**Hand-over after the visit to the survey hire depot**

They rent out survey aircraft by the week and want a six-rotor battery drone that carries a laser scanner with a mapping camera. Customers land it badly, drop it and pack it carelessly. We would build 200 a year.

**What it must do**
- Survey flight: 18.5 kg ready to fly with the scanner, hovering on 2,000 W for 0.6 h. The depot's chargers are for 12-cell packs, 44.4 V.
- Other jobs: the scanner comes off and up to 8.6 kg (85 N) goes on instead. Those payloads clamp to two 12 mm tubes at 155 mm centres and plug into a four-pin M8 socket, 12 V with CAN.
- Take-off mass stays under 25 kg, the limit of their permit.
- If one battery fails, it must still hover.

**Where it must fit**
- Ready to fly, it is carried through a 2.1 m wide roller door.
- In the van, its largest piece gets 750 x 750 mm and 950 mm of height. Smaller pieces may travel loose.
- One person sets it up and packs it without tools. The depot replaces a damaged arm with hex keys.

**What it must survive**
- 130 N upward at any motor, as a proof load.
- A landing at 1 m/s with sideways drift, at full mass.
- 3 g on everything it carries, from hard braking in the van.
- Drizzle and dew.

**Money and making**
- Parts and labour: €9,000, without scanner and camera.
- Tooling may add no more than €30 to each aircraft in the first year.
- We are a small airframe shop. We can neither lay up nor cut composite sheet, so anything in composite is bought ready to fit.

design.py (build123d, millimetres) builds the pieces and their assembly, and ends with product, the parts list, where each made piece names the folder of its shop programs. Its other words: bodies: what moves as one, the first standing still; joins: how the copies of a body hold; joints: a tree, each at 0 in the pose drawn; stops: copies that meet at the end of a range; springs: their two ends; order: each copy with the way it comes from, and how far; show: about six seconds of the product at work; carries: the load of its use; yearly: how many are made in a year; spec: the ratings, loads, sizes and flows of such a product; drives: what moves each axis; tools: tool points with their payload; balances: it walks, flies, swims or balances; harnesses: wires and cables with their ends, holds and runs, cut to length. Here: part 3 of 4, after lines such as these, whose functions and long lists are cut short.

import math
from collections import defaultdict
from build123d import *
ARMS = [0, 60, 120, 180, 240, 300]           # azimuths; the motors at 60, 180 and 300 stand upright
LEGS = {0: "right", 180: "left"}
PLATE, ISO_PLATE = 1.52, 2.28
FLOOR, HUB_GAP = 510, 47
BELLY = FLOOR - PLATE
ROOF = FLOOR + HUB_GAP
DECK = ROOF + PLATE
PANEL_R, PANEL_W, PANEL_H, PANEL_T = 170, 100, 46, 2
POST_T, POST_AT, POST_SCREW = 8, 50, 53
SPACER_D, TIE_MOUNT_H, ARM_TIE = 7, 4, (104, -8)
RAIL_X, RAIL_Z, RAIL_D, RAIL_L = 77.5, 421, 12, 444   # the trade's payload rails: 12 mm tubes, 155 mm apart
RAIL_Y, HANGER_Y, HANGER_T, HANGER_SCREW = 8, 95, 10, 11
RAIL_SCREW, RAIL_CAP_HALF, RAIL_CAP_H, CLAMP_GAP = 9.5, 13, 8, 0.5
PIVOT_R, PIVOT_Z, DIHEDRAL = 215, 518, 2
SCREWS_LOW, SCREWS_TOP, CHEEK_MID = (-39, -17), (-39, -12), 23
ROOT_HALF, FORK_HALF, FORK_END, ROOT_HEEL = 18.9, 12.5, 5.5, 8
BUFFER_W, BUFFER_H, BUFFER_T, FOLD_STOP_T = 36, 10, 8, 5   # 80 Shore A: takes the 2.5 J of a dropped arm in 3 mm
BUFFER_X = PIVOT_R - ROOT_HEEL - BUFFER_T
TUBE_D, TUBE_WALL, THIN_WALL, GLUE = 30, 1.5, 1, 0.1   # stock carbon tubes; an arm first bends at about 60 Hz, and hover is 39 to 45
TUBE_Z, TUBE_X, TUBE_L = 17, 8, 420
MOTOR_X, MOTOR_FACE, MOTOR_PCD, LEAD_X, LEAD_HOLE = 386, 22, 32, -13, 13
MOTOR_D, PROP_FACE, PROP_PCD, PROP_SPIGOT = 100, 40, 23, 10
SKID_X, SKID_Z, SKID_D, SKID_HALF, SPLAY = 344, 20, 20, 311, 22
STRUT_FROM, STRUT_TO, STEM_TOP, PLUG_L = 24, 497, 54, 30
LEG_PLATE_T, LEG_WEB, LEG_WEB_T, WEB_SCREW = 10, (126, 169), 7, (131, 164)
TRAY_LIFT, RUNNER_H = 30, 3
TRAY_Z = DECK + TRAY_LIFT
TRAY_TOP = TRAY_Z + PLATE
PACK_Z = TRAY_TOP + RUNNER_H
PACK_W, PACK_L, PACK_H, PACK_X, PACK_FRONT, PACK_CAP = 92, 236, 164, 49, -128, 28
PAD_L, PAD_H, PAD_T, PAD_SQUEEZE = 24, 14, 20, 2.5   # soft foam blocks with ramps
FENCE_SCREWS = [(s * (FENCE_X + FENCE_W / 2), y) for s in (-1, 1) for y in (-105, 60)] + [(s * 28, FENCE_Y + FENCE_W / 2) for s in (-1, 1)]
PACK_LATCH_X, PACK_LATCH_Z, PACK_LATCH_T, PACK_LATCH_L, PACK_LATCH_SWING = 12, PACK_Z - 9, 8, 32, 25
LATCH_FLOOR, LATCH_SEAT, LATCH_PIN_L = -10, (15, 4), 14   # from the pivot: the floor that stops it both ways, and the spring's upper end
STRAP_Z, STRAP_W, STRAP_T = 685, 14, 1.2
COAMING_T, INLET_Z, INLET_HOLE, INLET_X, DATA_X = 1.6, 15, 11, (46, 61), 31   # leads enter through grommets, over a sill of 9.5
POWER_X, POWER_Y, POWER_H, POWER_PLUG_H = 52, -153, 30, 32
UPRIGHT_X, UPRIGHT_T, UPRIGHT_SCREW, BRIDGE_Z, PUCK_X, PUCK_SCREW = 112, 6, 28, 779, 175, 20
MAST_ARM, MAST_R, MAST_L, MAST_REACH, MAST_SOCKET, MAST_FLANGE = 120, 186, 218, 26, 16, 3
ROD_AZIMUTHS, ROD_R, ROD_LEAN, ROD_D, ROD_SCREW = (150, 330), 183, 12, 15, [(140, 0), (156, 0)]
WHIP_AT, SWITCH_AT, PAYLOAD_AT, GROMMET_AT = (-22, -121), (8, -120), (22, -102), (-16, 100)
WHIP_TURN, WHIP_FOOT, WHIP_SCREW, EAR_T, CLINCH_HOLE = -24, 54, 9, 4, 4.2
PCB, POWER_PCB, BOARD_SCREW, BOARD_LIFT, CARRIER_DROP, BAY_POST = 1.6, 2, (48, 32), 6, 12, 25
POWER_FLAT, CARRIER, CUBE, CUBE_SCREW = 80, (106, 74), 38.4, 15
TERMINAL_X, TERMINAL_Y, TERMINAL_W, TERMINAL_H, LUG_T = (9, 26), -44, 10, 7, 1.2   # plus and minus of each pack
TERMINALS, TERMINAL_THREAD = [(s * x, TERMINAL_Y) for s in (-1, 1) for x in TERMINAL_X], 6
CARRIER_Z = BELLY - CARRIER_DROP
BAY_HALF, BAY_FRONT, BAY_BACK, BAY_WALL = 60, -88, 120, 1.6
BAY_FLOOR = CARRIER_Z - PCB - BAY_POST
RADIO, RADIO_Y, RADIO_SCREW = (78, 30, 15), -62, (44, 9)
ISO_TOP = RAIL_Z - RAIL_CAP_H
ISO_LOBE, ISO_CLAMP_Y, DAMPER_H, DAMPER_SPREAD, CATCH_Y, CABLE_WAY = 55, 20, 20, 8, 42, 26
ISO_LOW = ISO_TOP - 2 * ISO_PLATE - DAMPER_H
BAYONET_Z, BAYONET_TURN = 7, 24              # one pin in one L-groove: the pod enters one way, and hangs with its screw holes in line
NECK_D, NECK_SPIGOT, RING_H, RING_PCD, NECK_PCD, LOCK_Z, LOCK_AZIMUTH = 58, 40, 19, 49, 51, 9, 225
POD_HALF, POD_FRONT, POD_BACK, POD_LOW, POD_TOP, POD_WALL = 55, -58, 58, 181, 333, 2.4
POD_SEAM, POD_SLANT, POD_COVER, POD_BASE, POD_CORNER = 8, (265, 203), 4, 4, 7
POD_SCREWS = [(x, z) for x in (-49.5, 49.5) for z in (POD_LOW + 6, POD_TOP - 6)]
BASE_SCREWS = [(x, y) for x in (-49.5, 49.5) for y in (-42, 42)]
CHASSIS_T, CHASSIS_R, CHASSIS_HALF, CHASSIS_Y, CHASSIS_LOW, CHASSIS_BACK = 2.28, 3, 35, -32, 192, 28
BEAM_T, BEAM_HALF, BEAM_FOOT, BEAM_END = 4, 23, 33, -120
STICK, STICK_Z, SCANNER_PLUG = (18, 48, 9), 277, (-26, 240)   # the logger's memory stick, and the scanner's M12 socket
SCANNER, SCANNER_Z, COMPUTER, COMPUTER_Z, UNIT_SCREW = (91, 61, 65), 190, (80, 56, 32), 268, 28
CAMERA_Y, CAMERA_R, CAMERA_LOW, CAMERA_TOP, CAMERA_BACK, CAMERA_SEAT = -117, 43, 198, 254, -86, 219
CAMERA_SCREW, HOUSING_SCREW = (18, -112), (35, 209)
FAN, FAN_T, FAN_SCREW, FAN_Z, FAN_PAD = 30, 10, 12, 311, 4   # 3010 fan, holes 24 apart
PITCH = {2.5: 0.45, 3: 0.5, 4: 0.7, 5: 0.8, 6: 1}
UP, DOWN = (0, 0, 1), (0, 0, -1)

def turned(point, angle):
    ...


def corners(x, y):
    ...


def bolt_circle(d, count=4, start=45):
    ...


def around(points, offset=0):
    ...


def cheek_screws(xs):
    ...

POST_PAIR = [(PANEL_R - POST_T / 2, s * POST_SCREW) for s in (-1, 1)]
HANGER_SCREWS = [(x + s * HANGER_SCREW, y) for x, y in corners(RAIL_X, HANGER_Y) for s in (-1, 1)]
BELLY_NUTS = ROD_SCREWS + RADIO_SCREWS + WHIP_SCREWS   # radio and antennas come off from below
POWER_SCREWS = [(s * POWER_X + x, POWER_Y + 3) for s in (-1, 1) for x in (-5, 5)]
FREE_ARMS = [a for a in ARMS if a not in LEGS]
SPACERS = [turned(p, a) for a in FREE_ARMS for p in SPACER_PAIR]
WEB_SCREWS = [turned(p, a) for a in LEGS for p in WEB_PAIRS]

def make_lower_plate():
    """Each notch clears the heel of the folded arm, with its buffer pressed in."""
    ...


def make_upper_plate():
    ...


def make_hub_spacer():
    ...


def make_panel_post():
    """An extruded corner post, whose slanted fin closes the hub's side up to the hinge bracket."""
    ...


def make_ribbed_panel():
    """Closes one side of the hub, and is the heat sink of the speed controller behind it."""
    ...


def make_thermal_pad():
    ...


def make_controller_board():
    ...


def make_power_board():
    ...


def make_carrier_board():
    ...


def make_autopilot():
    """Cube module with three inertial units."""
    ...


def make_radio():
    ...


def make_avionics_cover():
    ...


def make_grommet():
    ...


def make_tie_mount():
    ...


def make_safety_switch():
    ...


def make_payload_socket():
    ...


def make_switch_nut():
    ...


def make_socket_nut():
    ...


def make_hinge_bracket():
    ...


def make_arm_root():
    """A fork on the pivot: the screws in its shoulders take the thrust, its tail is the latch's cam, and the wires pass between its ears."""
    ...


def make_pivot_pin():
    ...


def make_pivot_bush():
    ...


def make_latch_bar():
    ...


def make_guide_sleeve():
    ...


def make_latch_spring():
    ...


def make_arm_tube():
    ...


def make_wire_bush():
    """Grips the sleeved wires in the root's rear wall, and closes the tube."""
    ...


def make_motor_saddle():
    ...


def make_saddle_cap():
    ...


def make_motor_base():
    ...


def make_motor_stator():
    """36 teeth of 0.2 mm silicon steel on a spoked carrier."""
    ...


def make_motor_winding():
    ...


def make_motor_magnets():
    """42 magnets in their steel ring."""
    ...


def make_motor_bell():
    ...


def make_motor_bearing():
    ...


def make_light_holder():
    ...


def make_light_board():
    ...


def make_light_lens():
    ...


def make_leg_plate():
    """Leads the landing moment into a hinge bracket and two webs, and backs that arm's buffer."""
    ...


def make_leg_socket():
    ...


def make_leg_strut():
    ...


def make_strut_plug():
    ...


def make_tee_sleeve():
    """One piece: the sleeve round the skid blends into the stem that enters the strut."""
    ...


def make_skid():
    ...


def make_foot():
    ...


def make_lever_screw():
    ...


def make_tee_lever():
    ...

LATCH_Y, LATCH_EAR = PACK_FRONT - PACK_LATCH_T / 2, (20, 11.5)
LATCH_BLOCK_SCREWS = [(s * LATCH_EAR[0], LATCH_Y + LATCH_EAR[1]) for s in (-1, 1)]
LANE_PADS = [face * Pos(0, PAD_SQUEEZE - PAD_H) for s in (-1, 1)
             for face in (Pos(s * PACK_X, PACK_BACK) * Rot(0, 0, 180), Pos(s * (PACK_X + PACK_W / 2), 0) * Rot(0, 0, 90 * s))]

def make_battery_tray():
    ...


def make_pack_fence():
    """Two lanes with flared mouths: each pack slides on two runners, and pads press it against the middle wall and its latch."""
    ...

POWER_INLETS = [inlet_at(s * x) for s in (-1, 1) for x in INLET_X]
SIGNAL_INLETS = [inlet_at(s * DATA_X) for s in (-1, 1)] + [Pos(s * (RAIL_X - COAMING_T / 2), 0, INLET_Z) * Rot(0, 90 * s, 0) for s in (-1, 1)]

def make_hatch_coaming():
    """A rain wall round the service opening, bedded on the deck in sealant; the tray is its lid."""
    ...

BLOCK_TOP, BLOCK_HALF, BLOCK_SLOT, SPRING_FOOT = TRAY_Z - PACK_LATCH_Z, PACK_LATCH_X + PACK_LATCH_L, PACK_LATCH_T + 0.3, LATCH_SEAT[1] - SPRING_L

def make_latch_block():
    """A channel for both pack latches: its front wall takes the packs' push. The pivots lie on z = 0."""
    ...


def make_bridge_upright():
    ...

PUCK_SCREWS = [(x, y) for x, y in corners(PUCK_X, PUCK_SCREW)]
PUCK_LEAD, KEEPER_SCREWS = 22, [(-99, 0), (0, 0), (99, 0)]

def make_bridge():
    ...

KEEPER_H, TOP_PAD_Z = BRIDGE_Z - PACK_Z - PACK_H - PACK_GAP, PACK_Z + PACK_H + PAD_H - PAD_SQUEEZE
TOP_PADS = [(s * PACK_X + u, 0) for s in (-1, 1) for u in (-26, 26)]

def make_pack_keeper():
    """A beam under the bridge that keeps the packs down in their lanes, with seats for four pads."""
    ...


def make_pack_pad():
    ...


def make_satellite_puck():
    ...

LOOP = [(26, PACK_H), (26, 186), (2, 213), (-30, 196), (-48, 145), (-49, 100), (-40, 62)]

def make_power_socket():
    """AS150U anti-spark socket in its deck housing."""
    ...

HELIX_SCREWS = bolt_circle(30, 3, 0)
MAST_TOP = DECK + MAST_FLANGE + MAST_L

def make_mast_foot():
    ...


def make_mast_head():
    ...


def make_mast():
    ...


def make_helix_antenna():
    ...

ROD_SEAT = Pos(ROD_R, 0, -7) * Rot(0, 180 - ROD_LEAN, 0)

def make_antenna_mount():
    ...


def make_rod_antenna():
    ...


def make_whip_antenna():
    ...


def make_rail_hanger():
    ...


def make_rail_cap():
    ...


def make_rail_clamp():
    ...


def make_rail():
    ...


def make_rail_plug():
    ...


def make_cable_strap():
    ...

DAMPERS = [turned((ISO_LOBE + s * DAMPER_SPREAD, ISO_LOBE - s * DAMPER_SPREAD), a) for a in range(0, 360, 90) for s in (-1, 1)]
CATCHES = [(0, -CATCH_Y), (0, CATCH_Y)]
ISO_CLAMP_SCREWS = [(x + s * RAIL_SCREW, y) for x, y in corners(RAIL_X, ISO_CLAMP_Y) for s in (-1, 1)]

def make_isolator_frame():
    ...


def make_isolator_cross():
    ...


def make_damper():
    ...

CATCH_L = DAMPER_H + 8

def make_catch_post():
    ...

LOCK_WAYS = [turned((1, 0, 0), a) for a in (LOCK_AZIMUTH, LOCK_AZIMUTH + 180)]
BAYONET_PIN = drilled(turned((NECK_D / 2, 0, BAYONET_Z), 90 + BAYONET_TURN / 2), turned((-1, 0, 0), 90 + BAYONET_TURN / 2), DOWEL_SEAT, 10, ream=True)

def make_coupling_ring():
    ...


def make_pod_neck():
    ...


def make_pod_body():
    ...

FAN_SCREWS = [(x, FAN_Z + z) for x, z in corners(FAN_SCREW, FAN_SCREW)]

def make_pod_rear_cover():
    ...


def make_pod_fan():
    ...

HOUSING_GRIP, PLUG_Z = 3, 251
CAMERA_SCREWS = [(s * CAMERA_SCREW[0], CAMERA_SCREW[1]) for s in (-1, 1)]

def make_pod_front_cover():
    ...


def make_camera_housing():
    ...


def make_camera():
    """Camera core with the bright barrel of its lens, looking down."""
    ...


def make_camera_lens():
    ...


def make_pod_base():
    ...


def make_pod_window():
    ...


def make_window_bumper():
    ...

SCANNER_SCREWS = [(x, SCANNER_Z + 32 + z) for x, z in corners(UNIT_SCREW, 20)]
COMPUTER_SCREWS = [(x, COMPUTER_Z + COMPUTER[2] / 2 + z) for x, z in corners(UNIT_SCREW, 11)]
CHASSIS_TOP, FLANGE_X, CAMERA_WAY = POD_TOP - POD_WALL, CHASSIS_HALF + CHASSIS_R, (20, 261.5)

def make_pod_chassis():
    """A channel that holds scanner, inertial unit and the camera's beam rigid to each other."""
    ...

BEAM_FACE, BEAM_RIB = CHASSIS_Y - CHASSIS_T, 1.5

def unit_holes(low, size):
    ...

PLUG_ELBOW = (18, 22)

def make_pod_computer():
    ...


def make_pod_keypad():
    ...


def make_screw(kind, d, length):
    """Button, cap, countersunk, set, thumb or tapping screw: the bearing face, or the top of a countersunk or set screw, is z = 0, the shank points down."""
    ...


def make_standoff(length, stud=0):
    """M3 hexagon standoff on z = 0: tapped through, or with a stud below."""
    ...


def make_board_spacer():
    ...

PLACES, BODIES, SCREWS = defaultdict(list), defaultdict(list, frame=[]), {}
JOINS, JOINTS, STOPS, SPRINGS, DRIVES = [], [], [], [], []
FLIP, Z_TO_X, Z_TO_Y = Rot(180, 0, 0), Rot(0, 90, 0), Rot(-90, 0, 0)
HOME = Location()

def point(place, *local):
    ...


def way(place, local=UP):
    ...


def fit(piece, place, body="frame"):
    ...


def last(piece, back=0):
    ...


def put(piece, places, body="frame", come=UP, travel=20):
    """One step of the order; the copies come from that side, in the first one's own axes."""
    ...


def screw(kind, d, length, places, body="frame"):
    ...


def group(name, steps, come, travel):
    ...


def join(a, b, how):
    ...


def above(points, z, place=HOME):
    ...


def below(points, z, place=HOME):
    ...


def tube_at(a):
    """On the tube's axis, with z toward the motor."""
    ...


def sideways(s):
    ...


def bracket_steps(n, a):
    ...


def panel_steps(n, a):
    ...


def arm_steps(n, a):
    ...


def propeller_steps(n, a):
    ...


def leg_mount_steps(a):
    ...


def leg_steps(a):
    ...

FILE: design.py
def hub_steps():
    steps = [put("Lower plate", Pos(0, 0, BELLY)), put("Clinch nut", above(BELLY_NUTS, FLOOR))]
    JOINS.extend([nut, "Lower plate-1", "press"] for nut in steps[-1]["put"])
    for n, a in enumerate(ARMS, 1):
        steps += bracket_steps(n, a)
    posts = [Rot(0, 0, a + 30) * Pos(PANEL_R - POST_T / 2, s * POST_AT, FLOOR + HUB_GAP / 2) * (HOME if s > 0 else FLIP) for a in ARMS for s in (1, -1)]
    webs = [Rot(0, 0, a) * Pos(0, s * CHEEK_MID + LEG_WEB_T / 2, FLOOR) * Rot(90, 0, 0) for a in LEGS for s in (-1, 1)]
    steps += [put("Hub spacer", above(SPACERS, FLOOR)), put("Panel post", posts), screw("Button", 3, 8, below(SPACERS + around(POST_PAIR, 30), BELLY)),
              put("Fold stop", [Rot(0, 0, a) * Pos(0, 0, BELLY) * FLIP for a in FREE_ARMS]),
              screw("Button", 3, 12, below([turned(p, a) for a in FREE_ARMS for p in cheek_screws(SCREWS_LOW)], BELLY - FOLD_STOP_T)), put("Leg web", webs, come=(0, 1, 0))]
    for a in LEGS:
        steps += leg_mount_steps(a)
    steps += [put("Fold buffer", [Rot(0, 0, a) * Pos(BUFFER_X, 0, BELLY) * Z_TO_X for a in ARMS], come=(1, 0, 0)),
              put("Rail hanger", [p * Rot(90, 0, 0) for p in above(corners(RAIL_X, HANGER_Y), RAIL_Z)], come=(0, -1, 0)), screw("Button", 3, 8, above(HANGER_SCREWS, FLOOR)),
              put("Radio", Pos(0, RADIO_Y, BELLY), come=DOWN), put("Whip antenna", Pos(*WHIP_AT, BELLY) * Rot(0, 0, WHIP_TURN), come=DOWN)]
    for n, a in enumerate(ARMS, 1):
        join(f"Fold buffer-{n}", f"Leg plate-{a // 180 + 1}" if a in LEGS else f"Fold stop-{FREE_ARMS.index(a) + 1}", "glue")
    for i, a in enumerate(ROD_AZIMUTHS, 1):
        mount = Pos(0, 0, BELLY) * Rot(0, 0, a)
        steps += group(f"rod {i}", [put("Antenna mount", mount), put("Rod antenna", mount * ROD_SEAT), screw("Button", 3, 8, below([(0, 0)], -3, mount * ROD_SEAT))], DOWN, 20)
    steps.append(screw("Button", 3, 8, below(BELLY_NUTS, BELLY - EAR_T)))
    for piece, nut, at in (("Safety switch", "Switch nut", SWITCH_AT), ("Payload socket", "Socket nut", PAYLOAD_AT)):
        steps += [put(piece, Pos(*at, BELLY)), put(nut, Pos(*at, BELLY) * FLIP)]
    JOINS.extend([f"Tie mount-{n}", "Lower plate-1", "glue"] for n in range(1, 7))
    return steps + [put("Grommet", Pos(*GROMMET_AT, BELLY)), put("Tie mount", [Rot(0, 0, a) * Pos(*ARM_TIE, FLOOR) for a in ARMS])]


TERMINAL_TOP = FLOOR + BOARD_LIFT + POWER_PCB + TERMINAL_H


def board_steps():
    screws, carrier = corners(*BOARD_SCREW), Pos(0, 0, CARRIER_Z) * Rot(0, 180, 0)
    power = [put("Power board", Pos(0, 0, FLOOR + BOARD_LIFT)), put("Power terminal", above(TERMINALS, TERMINAL_TOP - TERMINAL_H))]
    JOINS.extend([terminal, "Power board-1", "solder"] for terminal in power[-1]["put"])
    steps = [put("Board spacer", above(screws, FLOOR)), *group("power board", power, UP, 20), put("Carrier standoff", below(screws, BELLY)),
             screw("Button", 3, 16, above(screws, FLOOR + BOARD_LIFT + POWER_PCB)),
             *group("autopilot", [put("Carrier board", carrier), put("Autopilot", carrier * Pos(0, 0, PCB)), screw("Cap", 2.5, 5, below(corners(CUBE_SCREW, CUBE_SCREW), 0, carrier))], DOWN, 20),
             put("Cover standoff", below(screws, CARRIER_Z - PCB))]
    for n, a in enumerate(ARMS, 1):
        steps += panel_steps(n, a)
    return steps


def deck_steps():
    uprights = [Plane((s * UPRIGHT_X - UPRIGHT_T / 2, 0, DECK), x_dir=(0, 1, 0), z_dir=(1, 0, 0)).location for s in (-1, 1)]
    deck = [put("Upper plate", Pos(0, 0, ROOF)), put("Bridge upright", uprights, come=(0, 1, 0)), put("Power socket", [Pos(s * POWER_X, POWER_Y, DECK) for s in (-1, 1)]),
            screw("Button", 3, 8, below(corners(UPRIGHT_X, UPRIGHT_SCREW) + POWER_SCREWS, ROOF))]
    plain = ([turned(p, a) for a in ARMS if a != MAST_ARM for p in cheek_screws(SCREWS_TOP)] + around(POST_PAIR, 30)
             + [p for p in SPACERS if abs(abs(p[0]) - RAIL_X) > 1])
    steps = group("deck", deck, UP, 30) + [screw("Button", 3, 8, above(plain, DECK)), screw("Button", 4, 8, above(WEB_SCREWS, DECK)),
                                           put("Tray post", above(corners(RAIL_X, HANGER_Y), DECK)), put("Hatch coaming", Pos(0, 0, DECK), travel=40)]
    join("Hatch coaming", "Upper plate", "glue")
    for piece, inlets in (("Power grommet", POWER_INLETS), ("Signal grommet", SIGNAL_INLETS)):
        steps += [put(piece, Pos(0, 0, DECK) * at, come=DOWN, travel=8) for at in inlets]
    return steps + [screw("Button", 5, 6, above(TERMINALS, TERMINAL_TOP + LUG_T))]


MAST_AT = Rot(0, 0, MAST_ARM) * Pos(MAST_R, 0, 0)
MAST_HEAD_Z = MAST_TOP + MAST_FLANGE


def pack_latch_steps(n, s):
    latch, pivot = f"pack latch {n}", Pos(s * PACK_LATCH_X, LATCH_Y, PACK_LATCH_Z) * Rot(0, 0, 90 - 90 * s)
    steps = [put("Latch spring", pivot * Pos(LATCH_SEAT[0], 0, SPRING_FOOT), travel=25),
             put("Pack latch", pivot * sideways(-1) * Pos(0, 0, -PACK_LATCH_T / 2), latch, (0, 1, 0)), put("Latch pin", pivot * sideways(-s) * Pos(0, 0, -LATCH_PIN_L / 2))]
    join("Latch pin", "Latch block", "press")
    JOINTS.append({"name": latch, "type": "hinge", "on": "frame", "moves": latch, "at": point(pivot, 0, 0, 0), "axis": [0, s, 0], "range": [0, PACK_LATCH_SWING]})
    STOPS.extend({"joint": latch, "at": end, "between": [last("Pack latch"), "Latch block-1"]} for end in (0, PACK_LATCH_SWING))
    SPRINGS.append({"copy": last("Latch spring"), "from": ["frame", point(pivot, LATCH_SEAT[0], 0, SPRING_FOOT)], "to": [latch, point(pivot, LATCH_SEAT[0], 0, LATCH_SEAT[1])]})
    return steps


def cradle_steps():
    gates = [put("Latch block", Pos(0, LATCH_Y, PACK_LATCH_Z)), *pack_latch_steps(1, -1), *pack_latch_steps(2, 1)]
    tray = [put("Battery tray", Pos(0, 0, TRAY_Z)), put("Pack fence", Pos(0, 0, TRAY_TOP)), screw("Tapping", 2.9, 9.5, below(FENCE_SCREWS, TRAY_Z)),
            put("Pack pad", [Pos(0, 0, PACK_Z) * seat for seat in LANE_PADS], travel=25),
            *group("pack latches", gates, (0, -1, 0), 20), screw("Button", 3, 8, above(LATCH_BLOCK_SCREWS, TRAY_TOP))]
    pucks = [Rot(0, 0, a) * Pos(-PUCK_X, 0, BRIDGE_Z + PLATE) for a in (0, 180)]
    bridge = [put("Bridge", Pos(0, 0, BRIDGE_Z)), put("Pack keeper", Pos(0, 0, BRIDGE_Z - KEEPER_H), come=DOWN), screw("Tapping", 2.9, 9.5, above(KEEPER_SCREWS, BRIDGE_Z + PLATE)),
              put("Pack pad", [Plane((x + PAD_T / 2, y, TOP_PAD_Z), x_dir=(0, 1, 0), z_dir=(-1, 0, 0)).location for x, y in TOP_PADS], come=(0, 1, 0)),
              *[{"put": [fit("Satellite puck", at), fit("Puck lamp", at * Rot(0, 0, 140))], "from": list(UP), "travel": 20} for at in pucks],
              screw("Button", 3, 6, below(PUCK_SCREWS, BRIDGE_Z))]
    helix = MAST_AT * Pos(MAST_REACH, 0, MAST_HEAD_Z)
    steps = [*group("bridge", bridge, UP, 20), screw("Button", 3, 8, above(corners(UPRIGHT_X, UPRIGHT_SCREW), BRIDGE_Z + PLATE)),
             {"group": "tray", "steps": tray}, {"put": ["@tray"], "path": [[0, 0, 40], [0, -300, 0]]}]   # it goes in under the bridge
    steps += [screw("Button", 3, 8, above(corners(RAIL_X, HANGER_Y), TRAY_TOP)),
              put("Mast foot", MAST_AT * Pos(0, 0, DECK)), screw("Button", 3, 10, above(cheek_screws(SCREWS_TOP), DECK + MAST_FLANGE, Rot(0, 0, MAST_ARM))),
              put("Mast", MAST_AT * Pos(0, 0, DECK + MAST_FLANGE)),
              *group("mast head", [put("Mast head", MAST_AT * Pos(0, 0, MAST_HEAD_Z) * FLIP), put("Helix antenna", helix), screw("Button", 3, 8, below(HELIX_SCREWS, -MAST_FLANGE, helix))], UP, 25)]
    JOINS.extend([f"Pack pad-{n}", "Pack fence-1" if n <= len(LANE_PADS) else "Pack keeper-1", "glue"] for n, _ in enumerate(LANE_PADS + TOP_PADS, 1))
    for pair in (("Mast", "Mast foot"), ("Mast", "Mast head")):
        join(*pair, "glue")
    return steps


def pack_steps(s):
    at = Pos(s * PACK_X, PACK_FRONT, PACK_Z)
    steps = [{"put": [fit(f"Pack {p}", at) for p in ("case", "cells", "board", "cap", "gauge", "button", "loop")], "from": [0, -1, 0], "travel": PACK_L + 60}]   # over its pressed latch
    for a, b in (("cells", "case"), ("board", "cells"), ("cap", "case"), ("gauge", "cap"), ("button", "cap"), ("loop", "cap")):
        join(f"Pack {a}", f"Pack {b}", "glue")
    return steps


def rail_steps():
    def caps(y, up):
        return [p * Rot(90 * up, 0, 0) for p in above(corners(RAIL_X, y), RAIL_Z)]

    rails = [Pos(s * RAIL_X, RAIL_Y, RAIL_Z) for s in (1, -1)]
    steps = [put("Rail", [p * Z_TO_Y * Pos(0, 0, -RAIL_L / 2) for p in rails], come=(0, 1, 0)), put("Rail cap", caps(HANGER_Y, -1), come=(0, 1, 0)),
             screw("Cap", 3, 16, below([(x + s * RAIL_SCREW, y) for x, y in corners(RAIL_X, HANGER_Y) for s in (-1, 1)], ISO_TOP)),
             *[put("Rail plug", [p * sideways(s) * Pos(0, 0, RAIL_L / 2) for p in rails]) for s in (-1, 1)],
             {"put": [fit("Cable strap", Pos(-RAIL_X, -HANGER_Y, RAIL_Z + 19))], "in_place": "wound"}]
    low, high = ISO_LOW + ISO_PLATE, ISO_TOP - ISO_PLATE
    ring = Pos(0, 0, ISO_LOW - RING_H)
    isolator = [put("Coupling ring", ring), put("Bayonet pin", ring * Plane(BAYONET_PIN["at"], z_dir=BAYONET_PIN["along"]).location * Pos(0, 0, 0.5), come=DOWN),
                put("Isolator cross", Pos(0, 0, ISO_LOW)), screw("Button", 3, 8, above(bolt_circle(RING_PCD, 4, 0), low)),
                put("Damper", above(DAMPERS, low)), screw("Button", 3, 8, below(DAMPERS, ISO_LOW)), put("Isolator frame", Pos(0, 0, high)),
                put("Catch post", above(CATCHES, high - CATCH_L), come=DOWN, travel=35), screw("Button", 3, 8, above(DAMPERS + CATCHES, ISO_TOP)),
                put("Rail cap", caps(ISO_CLAMP_Y, -1), come=(0, -1, 0))]
    steps += [*group("isolator", isolator, DOWN, 20), put("Rail clamp", caps(ISO_CLAMP_Y, 1), come=(0, 1, 0), travel=10), screw("Thumb", 3, 20, below(ISO_CLAMP_SCREWS, high))]
    for i, rail in enumerate((1, 2, 2, 1), 1):
        for half in (f"Rail hanger-{i}", f"Rail cap-{i}", f"Rail cap-{i + 4}", f"Rail clamp-{i}"):
            join(half, f"Rail-{rail}", "clamp")
        join(f"Rail plug-{i}", f"Rail-{2 - i % 2}", "press")
    join("Bayonet pin", "Coupling ring", "press")
    join("Cable strap", "Rail hanger-3", "tie")
    return steps

def pod_steps():
    def facing(s, y, points):
        return [Pos(x, y, z) * sideways(s) for x, z in points]

    camera, base = Pos(0, CAMERA_Y, 0), POD_LOW - POD_BASE
    nose = [put("Camera housing", HOME), put("Pod front cover", HOME, come=(0, 1, 0), travel=60),
            screw("Tapping", 2.9, 9.5, facing(1, CAMERA_BACK + HOUSING_GRIP, [(s * HOUSING_SCREW[0], HOUSING_SCREW[1]) for s in (-1, 1)]))]
    floor = [put("Pod base", Pos(0, 0, base)), put("Pod window", Pos(0, 0, POD_LOW - 2)), put("Window bumper", Pos(0, 0, base - 2), come=DOWN)]
    rear = [put("Pod rear cover", HOME), put("Pod fan", facing(-1, POD_BACK - FAN_PAD, [(0, FAN_Z)])), screw("Tapping", 2.9, 16, facing(-1, POD_BACK - FAN_PAD - FAN_T, FAN_SCREWS))]
    steps = [put("Pod body", HOME), put("Pod keypad", HOME, come=(1, 0, 0), travel=10), put("Pod chassis", HOME, come=(0, -1, 0), travel=100),
             put("Pod neck", Pos(0, 0, POD_TOP)), screw("Cap", 3, 10, below(bolt_circle(NECK_PCD), CHASSIS_TOP - CHASSIS_T)),
             *[put(unit, HOME, come=(0, 1, 0), travel=100) for unit in ("Pod computer", "Scanner")], screw("Button", 3, 8, facing(-1, BEAM_FACE, COMPUTER_SCREWS)),
             put("Camera beam", HOME, come=(0, -1, 0), travel=30), screw("Button", 3, 12, facing(-1, BEAM_FACE - BEAM_T, SCANNER_SCREWS)),
             put("Scanner plug", facing(1, CHASSIS_Y + SCANNER[1], [SCANNER_PLUG]), travel=40),
             *group("pod nose", nose, (0, -1, 0), 70), screw("Tapping", 2.9, 13, facing(-1, POD_FRONT - POD_COVER, POD_SCREWS)),
             {"put": [fit("Camera", camera), fit("Camera lens", camera)], "from": list(DOWN), "travel": 30},
             screw("Button", 3, 10, above(CAMERA_SCREWS, CAMERA_SEAT + BEAM_T)) | {"travel": 50}, put("Nose plug", above(CAMERA_SCREWS, PLUG_Z)),
             *group("pod floor", floor, DOWN, 20), screw("Tapping", 2.9, 13, below(BASE_SCREWS, base)),
             *group("pod rear", rear, (0, 1, 0), 60), screw("Tapping", 2.9, 13, facing(1, POD_BACK + POD_COVER, POD_SCREWS)),
             put("Data stick", HOME, come=(0, 1, 0), travel=60)]
    for pair in (("Pod keypad", "Pod body"), ("Pod window", "Pod base"), ("Window bumper", "Pod base")):
        join(*pair, "glue")
    for i in (0, 1):
        join(last("Nose plug", i), "Pod front cover", "press")
    join("Camera lens", "Camera", "glue")    # the lens comes locked in its mount
    locks = [Plane((x * NECK_D / 2, y * NECK_D / 2, ISO_LOW - RING_H + LOCK_Z), z_dir=(x, y, 0)).location for x, y, _ in LOCK_WAYS]
    join("Data stick", "Pod computer", "press")   # held by the socket's springs and pulled by hand
    built, hung = group("pod", steps, DOWN, 25)
    return [built, hung | {"turn": {"at": [0, 0, POD_TOP], "axis": list(UP), "angle": BAYONET_TURN}}] + [screw("Thumb", 4, 16, lock) for lock in locks]


ORDER = hub_steps() + board_steps()
ORDER += [step for n, a in enumerate(ARMS, 1) for step in arm_steps(n, a)]
ORDER += deck_steps() + cradle_steps()
ORDER += [put("Avionics cover", Pos(0, 0, BELLY), come=DOWN, travel=45), screw("Button", 3, 8, below(corners(*BOARD_SCREW), BAY_FLOOR - BAY_WALL))]
ORDER += rail_steps() + leg_steps(0) + leg_steps(180)
ORDER += pod_steps() + pack_steps(-1) + pack_steps(1) + [{"put": [fit("Pack strap", Pos(0, 0, STRAP_Z))], "in_place": "wound"}]
ORDER += [step for n, a in enumerate(ARMS, 1) for step in propeller_steps(n, a)]
ORDER += [put("Power plug", [Pos(s * POWER_X, POWER_Y, DECK + POWER_H) for s in (-1, 1)], travel=12)]
JOINS += [["Pack strap-1", f"Bridge upright-{n}", "tie"] for n in (1, 2)]
JOINS += [[f"Power plug-{n}", f"Power socket-{n}", "press"] for n in (1, 2)]   # held by its sprung contacts and pulled by hand

# ================================================================ wiring
# 44.4 V, 65 A in hover at full load and 175 A for seconds: each pack > anti-spark plug > AWG8 silicone pair (68 A) > bolted lugs > its own shunt and ideal diode > bus.
# Each motor: bus > 30 A fuse > XT60 > AWG12 silicone pair (38 A) > its speed controller > MR60 > three AWG14 silicone phases (29 A) through hinge and tube.
# The controller holds the phases to 17 A, and 28 A at peak, by its shunt, and eases braking when the bus rises. No brake, no encoder.
# 12 V, 30 mA: each speed controller > its tip light.
# 5 V A and 5 V B, 1 A each, fused before and behind their regulators like the 12 V rails: power board > carrier and autopilot; one rail for each satellite puck, which answer on CAN.
# 12 V, 1 A: power board > carrier > radio. 12 V, 3 A: power board > payload socket > pod computer > scanner, camera, keypad and fan.
# Points (Ethernet) and pictures (USB) go to the pod computer, which writes them to the data stick.
# Throttles: autopilot > power board > speed controllers, which answer on one telemetry line. The safety switch makes the autopilot cut all six.
# Each arm's wires are held on their tie mount by a releasable tie, 4.8 wide, which opens by hand when an arm is changed.
HARNESSES = []
COLOURS = ["brown", "orange", "yellow", "green", "blue", "violet", "grey", "white"]
# The payload socket is a four-pin M8 to IEC 61076-2-104, with CAN on it to CiA 303-1: net, its pin, the power board's pin, colour, amps.
PAYLOAD_PINS = [("+12VP", 1, 1, "brown", 1.6), ("CANH", 2, 2, "white", 0.02), ("GND", 3, 4, "blue", 1.6), ("CANL", 4, 3, "black", 0.02)]


def on_board(board, ref, **more):
    return {"board": board, "ref": ref, **more}


def on_unit(copy, by, at, out, **more):
    return {"on": copy, "by": by, "at": list(at), "out": list(out), **more}


def tie(copy, at, along):
    return {"tie": copy, "at": list(at), "along": list(along)}


def tape(copy, at, along):
    return {"by": "tape", "on": copy, "at": list(at), "along": list(along)}


def pin_to_pin(nets, size, amps):
    """One wire for each net, between like pins of the ends a and b."""
    def colour(i, net):
        return "black" if net == "GND" else "red" if net[0] == "+" or "VB" in net else COLOURS[i % len(COLOURS)]

    return [[net, f"a.{i}", f"b.{i}", f"{size} {colour(i, net)}", amps if colour(i, net) in ("black", "red") else 0.02] for i, net in enumerate(nets.split(), 1) if net != "-"]


def harness(name, after, a, b, via, holds=None, cover=None, **conductors):
    run = {"via": ["a", *[list(v) if isinstance(v, tuple) else v for v in via], "b"], **({"cover": cover} if cover else {})}
    HARNESSES.append({"name": name, "after": after, "ends": {"a": a, "b": b}, "holds": holds or {}, "runs": [run], **conductors})


def coax(d):
    return [{"kind": "coax", "d": d, "from": "a", "to": "b"}]


def arm_wiring(n, a):
    hub, axis, controller, hung = Rot(0, 0, a), tube_at(a), f"Controller board-{n}", f"Pivot pin-{n}"
    HARNESSES.append({
        "name": f"Arm {n}", "after": f"Saddle cap-{2 * n}",   # drawn in on the bench, while both ends of the tube are open
        "ends": {"esc": on_board(controller, "J2", after=hung, fitted_in_place=True), "feed": on_board(controller, "J4", after=hung),
                 "light": on_board(f"Light board-{n}", "J1", out=way(axis, (-1, 0, 0)), after=f"Light board-{n}"),
                 "motor": on_unit(f"Motor base-{n}", "lead", point(axis, MOTOR_X + LEAD_X, 0, MOTOR_FACE), way(axis, DOWN), row=way(axis, (0, 1, 0)), pitch=3.7)},
        "holds": {"hub": tie(f"Tie mount-{n}", point(hub, *ARM_TIE, FLOOR + TIE_MOUNT_H + 4), way(hub, (0, 1, 0))) | {"after": hung},
                  "root": {"by": f"Wire bush-{n}", "at": point(axis, (FORK_END + TUBE_X) / 2, 0, 0), "along": way(axis, (1, 0, 0)), "after": f"Wire bush-{n}"},
                  "fork": {"at": point(axis, MOTOR_X - 55, 0, -6), "along": way(axis, (1, 0, 0))}},
        "runs": [["esc", 49, "hub"], ["feed", 110, "hub"],
                 {"via": ["hub", 155, point(hub, 135, 8, PIVOT_Z + 12), point(hub, 185, 0, PIVOT_Z + 8), "root", 336, "fork", 58, "motor"], "cover": "braid"},
                 ["fork", 110, "light"]],
        "wires": [*[[f"PH{p}", f"esc.{i}", f"motor.{i}", f"AWG14 silicone {c}", 15] for i, (p, c) in enumerate(zip("ABC", ("yellow", "blue", "orange")), 1)],
                  ["+12V", "feed.1", "light.1", "AWG26 red", 0.03], ["GND", "feed.2", "light.2", "AWG26 black", 0.03]]})
    # the controller's supply leads are soldered in on the bench, before it goes on its heat sink
    harness(f"Feed {n}", controller, on_board("Power board-1", f"J{n}", after=hung), on_board(controller, "J1"), [70],
            wires=[[f"FEED{n}>VIN", "a.2", "b.1", "AWG12 silicone red", 11], ["GND", "a.1", "b.2", "AWG12 silicone black", 11]])
    harness(f"Throttle {n}", "Pivot pin-6", on_board("Power board-1", f"J1{n}", keyed="label"), on_board(controller, "J3", keyed="label"), [105],
            cover="twisted", wires=pin_to_pin(f"PWM{n}>PWM TLM GND", "AWG28", 0.02))


def side_wiring(n, s):
    """One pack and one satellite puck."""
    x, side, (y, z) = s * POWER_X, "Left" if s < 0 else "Right", LOOP[-1]
    can = [["CANH", "a.1", "b.1", "AWG28 yellow", 0.02], ["CANL", "a.2", "b.2", "AWG28 green", 0.02]]
    plug_top, wall, high = DECK + POWER_H + POWER_PLUG_H, -HANGER_Y, DECK + INLET_Z
    for name, back, pitch, cover, wires in (("lead", 1.5, 7, "braid", pin_to_pin("VBAT GND", "AWG8 silicone", 33)), ("signals", -5.5, 1.5, "twisted", can)):
        harness(f"{side} pack {name}", f"Power plug-{n}", on_unit(f"Pack loop-{n}", "lead", (s * PACK_X, PACK_FRONT + y + back, PACK_Z + z + 0.3 * back), (0, 0.3, -1), row=[s, 0, 0], pitch=pitch),
                on_unit(f"Power plug-{n}", "solder", (x, POWER_Y + back, plug_top), UP, row=[s, 0, 0], pitch=pitch), [39], cover=cover, wires=wires)
    for i, (pole, net, colour) in enumerate((("plus", f"VBAT{n}", "red"), ("minus", "GND", "black"))):
        k, u = 2 * n - 1 + i, s * INLET_X[i]
        harness(f"{side} inlet {pole}", "Hatch coaming-1", on_unit(f"Power socket-{n}", "lead", (u, POWER_Y + 8, DECK + 8), (0, 1, 0)),
                on_unit(f"Power terminal-{k}", "ring M5", (*TERMINALS[k - 1], TERMINAL_TOP), (0, 1, 0), row=list(UP)),
                [53, "wall", 135, (u - 8 * s, -45, high - 2), ((u + TERMINALS[k - 1][0]) / 2, -14, ROOF - 8)],
                {"wall": {"by": f"Power grommet-{k}", "at": [u, wall, high], "along": [0, 1, 0], "after": f"Power grommet-{k}"}}, wires=[[net, "a.1", "b.1", f"AWG8 silicone {colour}", 33]])
    harness(f"{side} pack data", "Hatch coaming-1", on_unit(f"Power socket-{n}", "lead", (x - 15 * s, POWER_Y, DECK + 4), (-s, 0, 0), row=[0, 1, 0], pitch=1),
            on_board("Power board-1", f"J3{n + 6}", keyed="label"), [75, (s * 18, LATCH_Y, DECK + 5), "wall", 75],
            {"wall": {"by": f"Signal grommet-{n}", "at": [s * DATA_X, wall, high], "along": [0, 1, 0], "after": f"Signal grommet-{n}"}}, "twisted", wires=can)
    outer = s * (UPRIGHT_X + UPRIGHT_T / 2 + 2)
    harness(f"{side} puck", "@bridge", on_unit(f"Satellite puck-{n}", "lead", (s * (PUCK_X - PUCK_LEAD), 0, BRIDGE_Z + PLATE), DOWN, row=[0, 1, 0], pitch=1),
            on_board("Power board-1", f"J3{n + 2}", fitted_in_place=True), [125, "waist", 130, (s * (UPRIGHT_X + 2), 0, DECK + 50), "wall", 70],
            {"waist": tie(f"Bridge upright-{n}", (outer, 0, DECK + 112), DOWN), "wall": {"by": f"Signal grommet-{n + 2}", "at": [s * RAIL_X, 0, high], "along": [-s, 0, 0]}},
            "braid", wires=pin_to_pin(f"+5V{'AB'[n - 1]} CANH CANL GND", "AWG28", 0.2))


def avionics_wiring():
    (gx, gy), low, after = GROMMET_AT, BELLY - RADIO[2], "Cover standoff-1"
    harness("Autopilot supply", after, on_board("Power board-1", "J31"), on_board("Carrier board-1", "J1"), [165, (gx - 8, gy - 16, FLOOR + 28), (gx - 4, gy, BELLY), (gx - 8, gy - 35, BAY_FLOOR + 7)],
            wires=pin_to_pin("+5VA GND +5VB GND +12VR GND VOLTS1 AMPS1 VOLTS2 AMPS2", "AWG26", 0.5))
    harness("Autopilot signals", after, on_board("Power board-1", "J32"), on_board("Carrier board-1", "J2"), [165, (gx + 8, gy - 16, FLOOR + 28), (gx + 4, gy, BELLY), (gx + 8, gy - 35, BAY_FLOOR + 7)],
            wires=pin_to_pin("M1 M2 M3 M4 M5 M6 TLM GND CANH CANL SAFE SAFEV", "AWG28", 0.1))
    harness("Radio", after, on_board("Carrier board-1", "J3"), on_unit("Radio-1", "JST GH 5", (0, RADIO_Y, low), DOWN, row=[1, 0, 0]), [45], wires=pin_to_pin("+12VR TX RX SBUS GND", "AWG28", 0.35))
    harness("Safety switch", after, on_unit("Safety switch-1", "solder", (*SWITCH_AT, FLOOR + 10), UP, row=[1, 0, 0], pitch=4), on_board("Power board-1", "J35", keyed="label"), [65],
            cover="twisted", wires=pin_to_pin("SAFE SAFEV", "AWG28", 0.02))
    harness("Payload outlet", after, on_unit("Payload socket-1", "lead", (*PAYLOAD_AT, FLOOR + 6), UP, row=[1, 0, 0], pitch=1.6), on_board("Power board-1", "J36"), [50],
            wires=[[net, f"a.{pin}", f"b.{board_pin}", f"AWG24 {colour}", amps] for net, pin, board_pin, colour, amps in PAYLOAD_PINS])
    for i, (a, s, outer, inner) in enumerate(zip(ROD_AZIMUTHS, (-1, 1), (125, 75), (110, 70)), 1):
        rod = Pos(0, 0, BELLY) * Rot(0, 0, a) * ROD_SEAT
        harness(f"Rod antenna {i}", after, on_unit(f"Rod antenna-{i}", "lead", point(rod, ROD_D / 2, 0, 19), way(rod, (1, 0, 0))),
                on_unit("Radio-1", "U.FL", (s * 33, RADIO_Y, low), DOWN, exit=[s, 0, 0]), [outer, "belly", inner, (s * BAY_HALF, RADIO_Y, low)],
                {"belly": tape("Lower plate-1", (-98, 0, BELLY - 1), (0, -1, 0)) if s < 0 else tape("Lower plate-1", (98, RADIO_Y, BELLY - 1), (-1, 0, 0))}, cables=coax(1.4))
    harness("Whip antenna", after, on_unit("Whip antenna-1", "lead", (WHIP_AT[0], WHIP_AT[1] + 5, BELLY - 5), (0, 1, 0)),
            on_unit("Radio-1", "U.FL", (WHIP_AT[0], RADIO_Y - 9, low), DOWN, exit=[0, -1, 0]), [50], cables=coax(1.4))


def pod_wiring():
    top, middle, back = COMPUTER_Z + COMPUTER[2], COMPUTER_Z + COMPUTER[2] / 2, CHASSIS_Y + COMPUTER[1]
    harness("Payload", "Thumb screw M4x16-2", on_unit("Pod computer-1", "lead", (5, -3, top), UP), on_unit("Payload socket-1", "M8 4", (*PAYLOAD_AT, BELLY - 9), DOWN),
            [235, (5, -3, ISO_LOW), (18, -45, RAIL_Z + 8)],
            cables=[{"kind": "4x0.25 cable", "d": 4.5, "from": "a", "to": "b",
                     "cores": [[net, str(pin), str(pin), colour, amps] for net, pin, _, colour, amps in PAYLOAD_PINS]}])
    pair = {"by": "SMA", "at": [-24, 44, RAIL_Z + 8]}   # parts here when the pod comes off
    harness("Pod antenna", "Thumb screw M4x16-2", on_unit("Pod computer-1", "lead", (-5, 3, top), UP), pair | {"out": [0.5, -0.87, 0], "mates": "Mast lead.a"},
            [150, (-5, 3, ISO_LOW)], cables=coax(4))
    harness("Mast lead", "Thumb screw M4x16-2", pair | {"out": [-0.5, 0.87, 0], "mates": "Pod antenna.b"}, on_unit("Helix antenna-1", "SMA", point(MAST_AT, MAST_REACH, 0, MAST_HEAD_Z), DOWN),
            [80, "hanger", 255, point(MAST_AT, -15, 38, BELLY - 20), point(MAST_AT, 14, 44, FLOOR), point(MAST_AT, 17, 40, DECK), "mast", 155],
            {"hanger": tie("Rail hanger-2", (7.25 - RAIL_X, HANGER_Y + 7.2, RAIL_Z + 42), (-0.4, 0, 1)), "mast": tie("Mast-1", point(MAST_AT, 8.5, 0, DECK + 62), UP)}, cables=coax(4))
    harness("Scanner", "Scanner plug-1", on_unit("Pod computer-1", "JST GH 8", (SCANNER_PLUG[0], back, middle + 4), (0, 1, 0), row=[1, 0, 0]),
            on_unit("Scanner-1", "M12 12", (SCANNER_PLUG[0], CHASSIS_Y + SCANNER[1] + PLUG_ELBOW[0], SCANNER_PLUG[1] + PLUG_ELBOW[1]), UP, drawn="Scanner plug-1"), [38], cover="twisted",
            wires=[[net, a, f"b.{pin}", *rest] for (net, a, _, *rest), pin in zip(pin_to_pin("+12V GND TXP TXN RXP RXN PPSP PPSN", "AWG26", 0.8), (1, 2, 4, 5, 6, 7, 11, 12))])
    harness("Pod fan", "@pod rear", on_unit("Pod fan-1", "lead", (FAN / 2, POD_BACK - FAN_PAD - FAN_T / 2, FAN_Z), (1, 0, 0), row=[0, 1, 0], pitch=1),
            on_unit("Pod computer-1", "JST GH 2", (COMPUTER[0] / 2, 16, middle + 6), (1, 0, 0), row=[0, 1, 0]), [75, (42, 40, 314)], cover="twisted", wires=pin_to_pin("+12V GND", "AWG28", 0.07))
    harness("Pod keypad", "Pod computer-1", on_unit("Pod computer-1", "JST GH 4", (-COMPUTER[0] / 2, 12, middle), (-1, 0, 0), row=[0, 1, 0]),
            on_unit("Pod keypad-1", "lead", (POD_WALL + 1.3 - POD_HALF, -20, 264), UP, row=[0, 1, 0], pitch=1), [50], wires=pin_to_pin("+3V3 SDA SCL GND", "AWG28", 0.05))
    harness("Camera", "Camera-1", on_unit("Camera-1", "lead", (0, CAMERA_Y + 27, HOUSING_SCREW[1]), (0, 1, 0), row=[1, 0, 0], pitch=1),
            on_unit("Pod computer-1", "JST GH 6", (26, back, middle + 4), (0, 1, 0), row=[1, 0, 0]),
            [235, (6, POD_FRONT + 6, HOUSING_SCREW[1]), (30, -50, 222), (24, -49, 252), (CAMERA_WAY[0], CHASSIS_Y, CAMERA_WAY[1]), (24, 26, CAMERA_WAY[1]), (26, 44, middle - 8)], cover="twisted",
            wires=pin_to_pin("+12V GND USBP USBN TRIGGER FLASH", "AWG28", 0.35))


for n, a in enumerate(ARMS, 1):
    arm_wiring(n, a)
side_wiring(1, -1)
side_wiring(2, 1)
avionics_wiring()
pod_wiring()


# ================================================================ bill of materials
def made(name, material, finish, folder=None):
    return {name: {"folder": folder or name.lower().replace(" ", "_"), "material": material, "finish": finish}}


def bought(name, sold_as, finish, material, grams, threads=(), **more):
    return {name: {"bought": sold_as, "finish": finish, "material": material, "grams": grams, **({"threads": list(threads)} if threads else {}), **more}}


def thread(d, start, along, length, male=False, pitch=None):
    return {"male": male, "d": d, "pitch": pitch or PITCH[d], "from": list(start), "to": [p + length * v for p, v in zip(start, along)]}


AL, AL7075, STAINLESS = "aluminium 6061-T6", "aluminium 7075-T6", "stainless steel 303"
CARBON, ANODISED, BLACK, YELLOW = "#202124 plastic", "black anodised", "black plastic", "#f7b11e plastic"
CARBON_DENSITY = 1.55e-3                     # grams a cubic millimetre
PUCK = "RTK satellite receiver puck with compass, CAN, 5 V 1 W"
MOTOR = "brushless outrunner motor 100 x 40, 36N42P, 100 rpm/V, 48 V 1300 W"
PACK = "smart lithium battery pack 12S 44.4 V 16 Ah with protection board and thermistor"
CAMERA = "mapping camera module 20 MP with 16 mm lens, 12 V 4 W"
STANDARDS = {"Button": "ISO7380 M", "Cap": "ISO4762 M", "Countersunk": "ISO10642 M", "Set": "ISO4026 M", "Tapping": "TAPPING "}

PIECES = {}
for names, material, finish in (
        (("Lower plate", "Upper plate", "Battery tray", "Bridge", "Isolator frame", "Isolator cross"), AL7075, ANODISED),
        (("Propeller bar", "Propeller clamp", "Arm root", "Hinge bracket", "Fold stop", "Leg plate", "Leg web",
          "Saddle cap", "Rail cap", "Rail clamp", "Mast foot"), AL7075, ANODISED),
        (("Hub spacer", "Panel post", "Ribbed panel", "Motor saddle", "Light holder", "Leg socket", "Strut plug", "Tee sleeve", "Latch block",
          "Bridge upright", "Mast head", "Rail hanger", "Catch post", "Coupling ring", "Pod neck", "Camera beam"), AL, ANODISED),
        (("Pack latch",), AL, "red anodised"),
        (("Pivot pin", "Blade sleeve"), STAINLESS, "stainless steel"),
        (("Latch bar",), "stainless steel 420", "stainless steel"),
        (("Latch spring", "Guide sleeve"), "stainless steel 304", "stainless steel"),
        (("Pod chassis",), "aluminium 5052-H32", "aluminium"),
        (("Avionics cover", "Pack fence", "Pack keeper", "Hatch coaming", "Antenna mount", "Pod body", "Camera housing", "Tie mount"), "ASA", BLACK),
        (("Pod front cover", "Pod rear cover", "Pod base"), "ASA", YELLOW),
        (("Foot", "Window bumper", "Fold buffer"), "rubber EPDM", "black rubber"),
        (("Pack pad",), "foam", "black foam"),
        (("Controller board", "Power board", "Carrier board", "Light board"), "FR4", "green")):
    for name in names:
        PIECES |= made(name, material, finish)
for entry in (
        made("Clear lens", "acrylic", "white plastic", "light_lens"), made("Red lens", "acrylic", "#f0504a plastic", "light_lens"),
        *[bought(name, f"roll-wrapped carbon tube {d} x {d - 2 * wall:g}, twill face, {length} long{holes}", CARBON, "carbon fibre", round(CARBON_DENSITY * math.pi * (d - wall) * wall * length))
          for name, d, wall, length, holes in (("Arm tube", TUBE_D, TUBE_WALL, TUBE_L, ", drilled"), ("Leg strut", TUBE_D, TUBE_WALL, STRUT_TO - STRUT_FROM, ", drilled"),
                                               ("Skid", SKID_D, THIN_WALL, 2 * SKID_HALF, ""), ("Rail", RAIL_D, THIN_WALL, RAIL_L, ""), ("Mast", RAIL_D, THIN_WALL, MAST_L, ""))],
        bought("Motor base", MOTOR, ANODISED, AL, 45, [thread(4, (x, y, 0), UP, 7) for x, y in bolt_circle(MOTOR_PCD)]),
        bought("Motor stator", MOTOR, "steel", "electrical steel M270-35A", 95), bought("Motor winding", MOTOR, "copper", "copper", 65),
        bought("Motor bearing", MOTOR, "steel", "bearing steel 100Cr6", 6), bought("Motor magnets", MOTOR, "nickel", "steel", 60),
        bought("Motor bell", MOTOR, ANODISED, AL, 48, [thread(3, (x, y, PROP_FACE), DOWN, 7.2) for x, y in bolt_circle(PROP_PCD)]),
        bought("Upper blade", "folding propeller blade 28 x 9.2 inch, counter-clockwise", CARBON, "carbon fibre", 40),
        bought("Lower blade", "folding propeller blade 28 x 9.2 inch, clockwise", CARBON, "carbon fibre", 40),
        bought("Blade washer", "nylon friction washer 8.2 x 18 x 1", BLACK, "PA6", 0.3),
        {"Blade bolt": {"bought": "ISO4762 M5x25", "finish": "blackened steel"}, "Blade nut": {"bought": "ISO4035 M5"}, "Blade spring": {"bought": "DIN137 M8"}},
        bought("Latch knob", "knurled aluminium knob with M3 x 6 stud and locking patch", "aluminium", AL, 2, [thread(3, (0, 0, 0), DOWN, 6, True)]),
        bought("Wire bush", "split rubber grommet for a 22 mm hole, 8 mm bore", "black rubber", "rubber", 3),
        bought("Power grommet", "split rubber grommet for an 11 mm hole, 6 mm bore", "black rubber", "rubber", 0.6),
        bought("Signal grommet", "split rubber grommet for an 11 mm hole, 2.5 mm bore", "black rubber", "rubber", 0.7),
        bought("Power terminal", "REDCUBE board terminal M5, 85 A", "tin", "brass", 4, [thread(5, (0, 0, TERMINAL_H), DOWN, TERMINAL_THREAD)]),
        bought("Pivot bush", "flanged polymer plain bush 8 x 10 x 7", "dark grey plastic", "PA6", 0.4),
        bought("Thermal pad", "self-adhesive silicone thermal pad 20 x 36 x 1", "grey rubber", "silicone", 2.5),
        *[bought(name, f"stainless clamping lever screw M5 x 10, {neck} neck, with locking patch", "stainless steel", STAINLESS, grams, [thread(5, (0, 0, 0), DOWN, 10, True)])
          for name, neck, grams in (("Lever screw", "short", 18), ("Tee lever", "long", 28))],
        {"Saddle dowel": {"bought": "ISO2338 4x8"}, "Bayonet pin": {"bought": "ISO2338 4x12"}, "Latch pin": {"bought": f"ISO2338 4x{LATCH_PIN_L}"}, "Clinch nut": {"bought": "CLINCH M3"}},
        bought("Pod fan", "axial fan 30 x 30 x 10, 12 V 0.8 W", BLACK, "PBT-GF30", 8),
        bought("Autopilot", "Cube autopilot module with three inertial units and two barometers, 5 V 2.5 W", "#2a5fb4 paint", AL, 35,
               [thread(2.5, (x, y, 0), UP, 6) for x, y in corners(CUBE_SCREW, CUBE_SCREW)]),
        bought("Radio", "dual-band command and telemetry radio air unit, 12 V 4 W", ANODISED, AL, 68),
        bought("Puck lamp", PUCK, "#35d89a plastic", "PC", 0.3), bought("Satellite puck", PUCK, BLACK, "PC", 52, [thread(3, (0, s * PUCK_SCREW, 0), UP, 7) for s in (-1, 1)]),
        bought("Helix antenna", "helical multi-band satellite antenna with SMA socket", BLACK, "PC", 45, [thread(3, (x, y, 0), UP, 7) for x, y in HELIX_SCREWS]),
        bought("Rod antenna", "2.4 GHz rod antenna with coaxial lead", BLACK, "ABS", 16, [thread(3, (0, 0, 0), UP, 7)]),
        bought("Whip antenna", "900 MHz whip antenna on a stalk, with coaxial lead", "dark grey plastic", "ABS", 12),
        bought("Safety switch", "sealed push button switch M7, 5 V", "stainless steel", "brass", 4, [thread(7, (0, 0, PLATE), DOWN, 6.5, True, 0.75)]),
        bought("Switch nut", "thin panel nut M7 x 0.75", "stainless steel", "brass", 1, [thread(7, (0, 0, 0), UP, 2, pitch=0.75)]),
        bought("Payload socket", "M8 panel socket, 4 pins, 4 A", "nickel", "brass", 7, [thread(8, (0, 0, PLATE), DOWN, 6.5, True, 0.5)]),
        bought("Socket nut", "thin panel nut M8 x 0.5", "nickel", "brass", 1, [thread(8, (0, 0, 0), UP, 2, pitch=0.5)]),
        bought("Grommet", "rubber grommet for a 24 mm hole", "black rubber", "rubber", 2),
        bought("Board spacer", "nylon spacer 3.2 x 6 x 6", "white plastic", "PA6", 0.2),
        bought("Carrier standoff", "aluminium hexagon standoff M3 x 12, tapped through", "aluminium", AL, 0.6, [thread(3, (0, 0, 0), UP, CARRIER_DROP)]),
        *[bought(name, f"aluminium hexagon standoff M3 x {h}, male and female", ANODISED, AL, 2, [thread(3, (0, 0, h), DOWN, 8), thread(3, (0, 0, 0), DOWN, stud, True)])
          for name, h, stud in (("Cover standoff", BAY_POST, 6), ("Tray post", TRAY_LIFT, 8))],
        bought("Pack case", PACK, BLACK, "PC", 330), bought("Pack cap", PACK, BLACK, "PC", 100), bought("Pack cells", PACK, "aluminium", "lithium polymer", 3420),
        bought("Pack board", PACK, "green", "FR4", 60), bought("Pack gauge", PACK, "white plastic", "PC", 1), bought("Pack button", PACK, "#f0604a plastic", "PC", 1),
        bought("Pack loop", PACK, BLACK, "PA6", 68),
        bought("Power plug", "AS150U anti-spark battery plug with signal pins, 75 A, 150 A peak", YELLOW, "PA6", 20),
        bought("Power socket", "AS150U anti-spark socket with leads in a deck housing, 75 A, 150 A peak", BLACK, "PA6", 22, [thread(3, (x, 3, 0), UP, 7) for x in (-5, 5)]),
        bought("Rail plug", "domed rubber plug for 12 x 1 tube", "black rubber", "rubber", 1),
        bought("Cable strap", "hook and loop strap 24 mm", "#f0506a fabric", "fabric", 4),
        bought("Damper", "silicone vibration mount 20 x 20, M3 both ends, 2 N/mm", "black rubber", "silicone", 5, [thread(3, (0, 0, 0), UP, 7), thread(3, (0, 0, DAMPER_H), DOWN, 7)]),
        bought("Scanner", "Livox Avia lidar scanner, 12 V 9 W", "aluminium", AL, 498, [thread(3, h["at"], h["along"], 7) for h in unit_holes(SCANNER_Z, SCANNER)]
               + [thread(12, (SCANNER_PLUG[0], CHASSIS_Y + SCANNER[1], SCANNER_PLUG[1]), (0, -1, 0), 9, pitch=1)]),
        bought("Scanner plug", "angled M12 plug, 12 pins", BLACK, "PA6", 14, [thread(12, (0, 0, 0), DOWN, 8, True, 1)]),
        bought("Data stick", "USB 3 memory stick, 256 GB", BLACK, "ABS", 8), bought("Nose plug", "rubber blanking plug for an 8 mm hole", "#f7b11e rubber", "rubber", 0.3),
        bought("Pack strap", "webbing strap 14 mm with cam buckle", "grey fabric", "fabric", 14),
        bought("Pod computer", "satellite and inertial unit with data logger and USB socket, 12 V 6 W", ANODISED, AL, 170, [thread(3, h["at"], h["along"], 7) for h in unit_holes(COMPUTER_Z, COMPUTER)]),
        bought("Camera", CAMERA, "aluminium", AL, 170, [thread(3, (s * CAMERA_SCREW[0], CAMERA_SCREW[1] - CAMERA_Y, CAMERA_SEAT), DOWN, 7) for s in (-1, 1)]),
        bought("Camera lens", CAMERA, BLACK, "glass", 25),
        bought("Pod keypad", "sealed keypad with one button and four status lamps, 3.3 V", YELLOW, "PC", 5),
        bought("Pod window", "coated optical glass window 76 x 68 x 2", "#38422f glass", "glass", 26)):
    PIECES |= entry
for name, (kind, d, length) in SCREWS.items():
    PIECES |= ({name: {"bought": f"{STANDARDS[kind]}{d}x{length}", "finish": "stainless steel"}} if kind in STANDARDS else
               bought(name, f"knurled thumb screw DIN 653 M{d}x{length}, with locking patch", "stainless steel", STAINLESS, 4 * d - 9.5, [thread(d, (0, 0, 0), DOWN, length, True)]))


def copies(name, piece=None):
    piece = piece or make_screw(*SCREWS[name])
    return [place * piece for place in PLACES[name]]


if __name__ == "__main__":
    assembly = Compound(children=[
        *copies("Lower plate", make_lower_plate()),  # Lower plate
        *copies("Hinge bracket", make_hinge_bracket()),  # Hinge bracket
        *copies("Latch bar", make_latch_bar()),  # Latch bar
        *copies("Latch spring", make_latch_spring()),  # Latch spring
        *copies("Guide sleeve", make_guide_sleeve()),  # Guide sleeve
        *copies("Hub spacer", make_hub_spacer()),  # Hub spacer
        *copies("Panel post", make_panel_post()),  # Panel post
        *copies("Leg plate", make_leg_plate()),  # Leg plate
        *copies("Leg socket", make_leg_socket()),  # Leg socket
        *copies("Rail hanger", make_rail_hanger()),  # Rail hanger
        *copies("Radio", make_radio()),  # Radio
        *copies("Whip antenna", make_whip_antenna()),  # Whip antenna
        *copies("Antenna mount", make_antenna_mount()),  # Antenna mount
        *copies("Rod antenna", make_rod_antenna()),  # Rod antenna
        *copies("Safety switch", make_safety_switch()),  # Safety switch
        *copies("Switch nut", make_switch_nut()),  # Switch nut
        *copies("Payload socket", make_payload_socket()),  # Payload socket
        *copies("Socket nut", make_socket_nut()),  # Socket nut
        *copies("Grommet", make_grommet()),  # Grommet
        *copies("Tie mount", make_tie_mount()),  # Tie mount
        *copies("Board spacer", make_board_spacer()),  # Board spacer
        *copies("Power board", make_power_board()),  # Power board
        *copies("Carrier standoff", make_standoff(CARRIER_DROP)),  # Carrier standoff
        *copies("Carrier board", make_carrier_board()),  # Carrier board
        *copies("Autopilot", make_autopilot()),  # Autopilot
        *copies("Cover standoff", make_standoff(BAY_POST, 6)),  # Cover standoff
        *copies("Ribbed panel", make_ribbed_panel()),  # Ribbed panel
        *copies("Thermal pad", make_thermal_pad()),  # Thermal pad
        *copies("Controller board", make_controller_board()),  # Controller board
        *copies("Motor base", make_motor_base()),  # Motor base
        *copies("Motor stator", make_motor_stator()),  # Motor stator
        *copies("Motor winding", make_motor_winding()),  # Motor winding
        *copies("Motor bearing", make_motor_bearing()),  # Motor bearing
        *copies("Motor bell", make_motor_bell()),  # Motor bell
        *copies("Motor magnets", make_motor_magnets()),  # Motor magnets
        *copies("Arm root", make_arm_root()),  # Arm root
        *copies("Pivot bush", make_pivot_bush()),  # Pivot bush
        *copies("Arm tube", make_arm_tube()),  # Arm tube
        *copies("Wire bush", make_wire_bush()),  # Wire bush
        *copies("Motor saddle", make_motor_saddle()),  # Motor saddle
        *copies("Saddle cap", make_saddle_cap()),  # Saddle cap
        *copies("Light holder", make_light_holder()),  # Light holder
        *copies("Light board", make_light_board()),  # Light board
        *copies("Clear lens", make_light_lens()),  # Clear lens
        *copies("Pivot pin", make_pivot_pin()),  # Pivot pin
        *copies("Red lens", make_light_lens()),  # Red lens
        *copies("Upper plate", make_upper_plate()),  # Upper plate
        *copies("Bridge upright", make_bridge_upright()),  # Bridge upright
        *copies("Power socket", make_power_socket()),  # Power socket
        *copies("Tray post", make_standoff(TRAY_LIFT, 8)),  # Tray post
        *copies("Battery tray", make_battery_tray()),  # Battery tray
        *copies("Pack fence", make_pack_fence()),  # Pack fence
        *copies("Latch block", make_latch_block()),  # Latch block
        *copies("Bridge", make_bridge()),  # Bridge
        *copies("Pack keeper", make_pack_keeper()),  # Pack keeper
        *copies("Pack pad", make_pack_pad()),  # Pack pad
        *copies("Satellite puck", make_satellite_puck()),  # Satellite puck
        *copies("Hatch coaming", make_hatch_coaming()),  # Hatch coaming
        *copies("Mast foot", make_mast_foot()),  # Mast foot
        *copies("Mast", make_mast()),  # Mast
        *copies("Mast head", make_mast_head()),  # Mast head
        *copies("Helix antenna", make_helix_antenna()),  # Helix antenna
        *copies("Avionics cover", make_avionics_cover()),  # Avionics cover
        *copies("Rail", make_rail()),  # Rail
        *copies("Rail cap", make_rail_cap()),  # Rail cap
        *copies("Rail plug", make_rail_plug()),  # Rail plug
        *copies("Cable strap", make_cable_strap()),  # Cable strap
        *copies("Isolator cross", make_isolator_cross()),  # Isolator cross
        *copies("Coupling ring", make_coupling_ring()),  # Coupling ring
        *copies("Damper", make_damper()),  # Damper
        *copies("Isolator frame", make_isolator_frame()),  # Isolator frame
        *copies("Catch post", make_catch_post()),  # Catch post
        *copies("Rail clamp", make_rail_clamp()),  # Rail clamp
        *copies("Skid", make_skid()),  # Skid
        *copies("Tee sleeve", make_tee_sleeve()),  # Tee sleeve
        *copies("Foot", make_foot()),  # Foot
        *copies("Leg strut", make_leg_strut()),  # Leg strut
        *copies("Strut plug", make_strut_plug()),  # Strut plug
        *copies("Tee lever", make_tee_lever()),  # Tee lever
        *copies("Lever screw", make_lever_screw()),  # Lever screw
        *copies("Camera housing", make_camera_housing()),  # Camera housing
        *copies("Camera", make_camera()),  # Camera
        *copies("Camera lens", make_camera_lens()),  # Camera lens
        *copies("Pod front cover", make_pod_front_cover()),  # Pod front cover
        *copies("Pod base", make_pod_base()),  # Pod base
        *copies("Pod window", make_pod_window()),  # Pod window
        *copies("Window bumper", make_window_bumper()),  # Window bumper
        *copies("Pod rear cover", make_pod_rear_cover()),  # Pod rear cover
        *copies("Pod fan", make_pod_fan()),  # Pod fan
        *copies("Pod body", make_pod_body()),  # Pod body
        *copies("Pod keypad", make_pod_keypad()),  # Pod keypad
        *copies("Pod chassis", make_pod_chassis()),  # Pod chassis
        *copies("Pod neck", make_pod_neck()),  # Pod neck
        *copies("Pod computer", make_pod_computer()),  # Pod computer
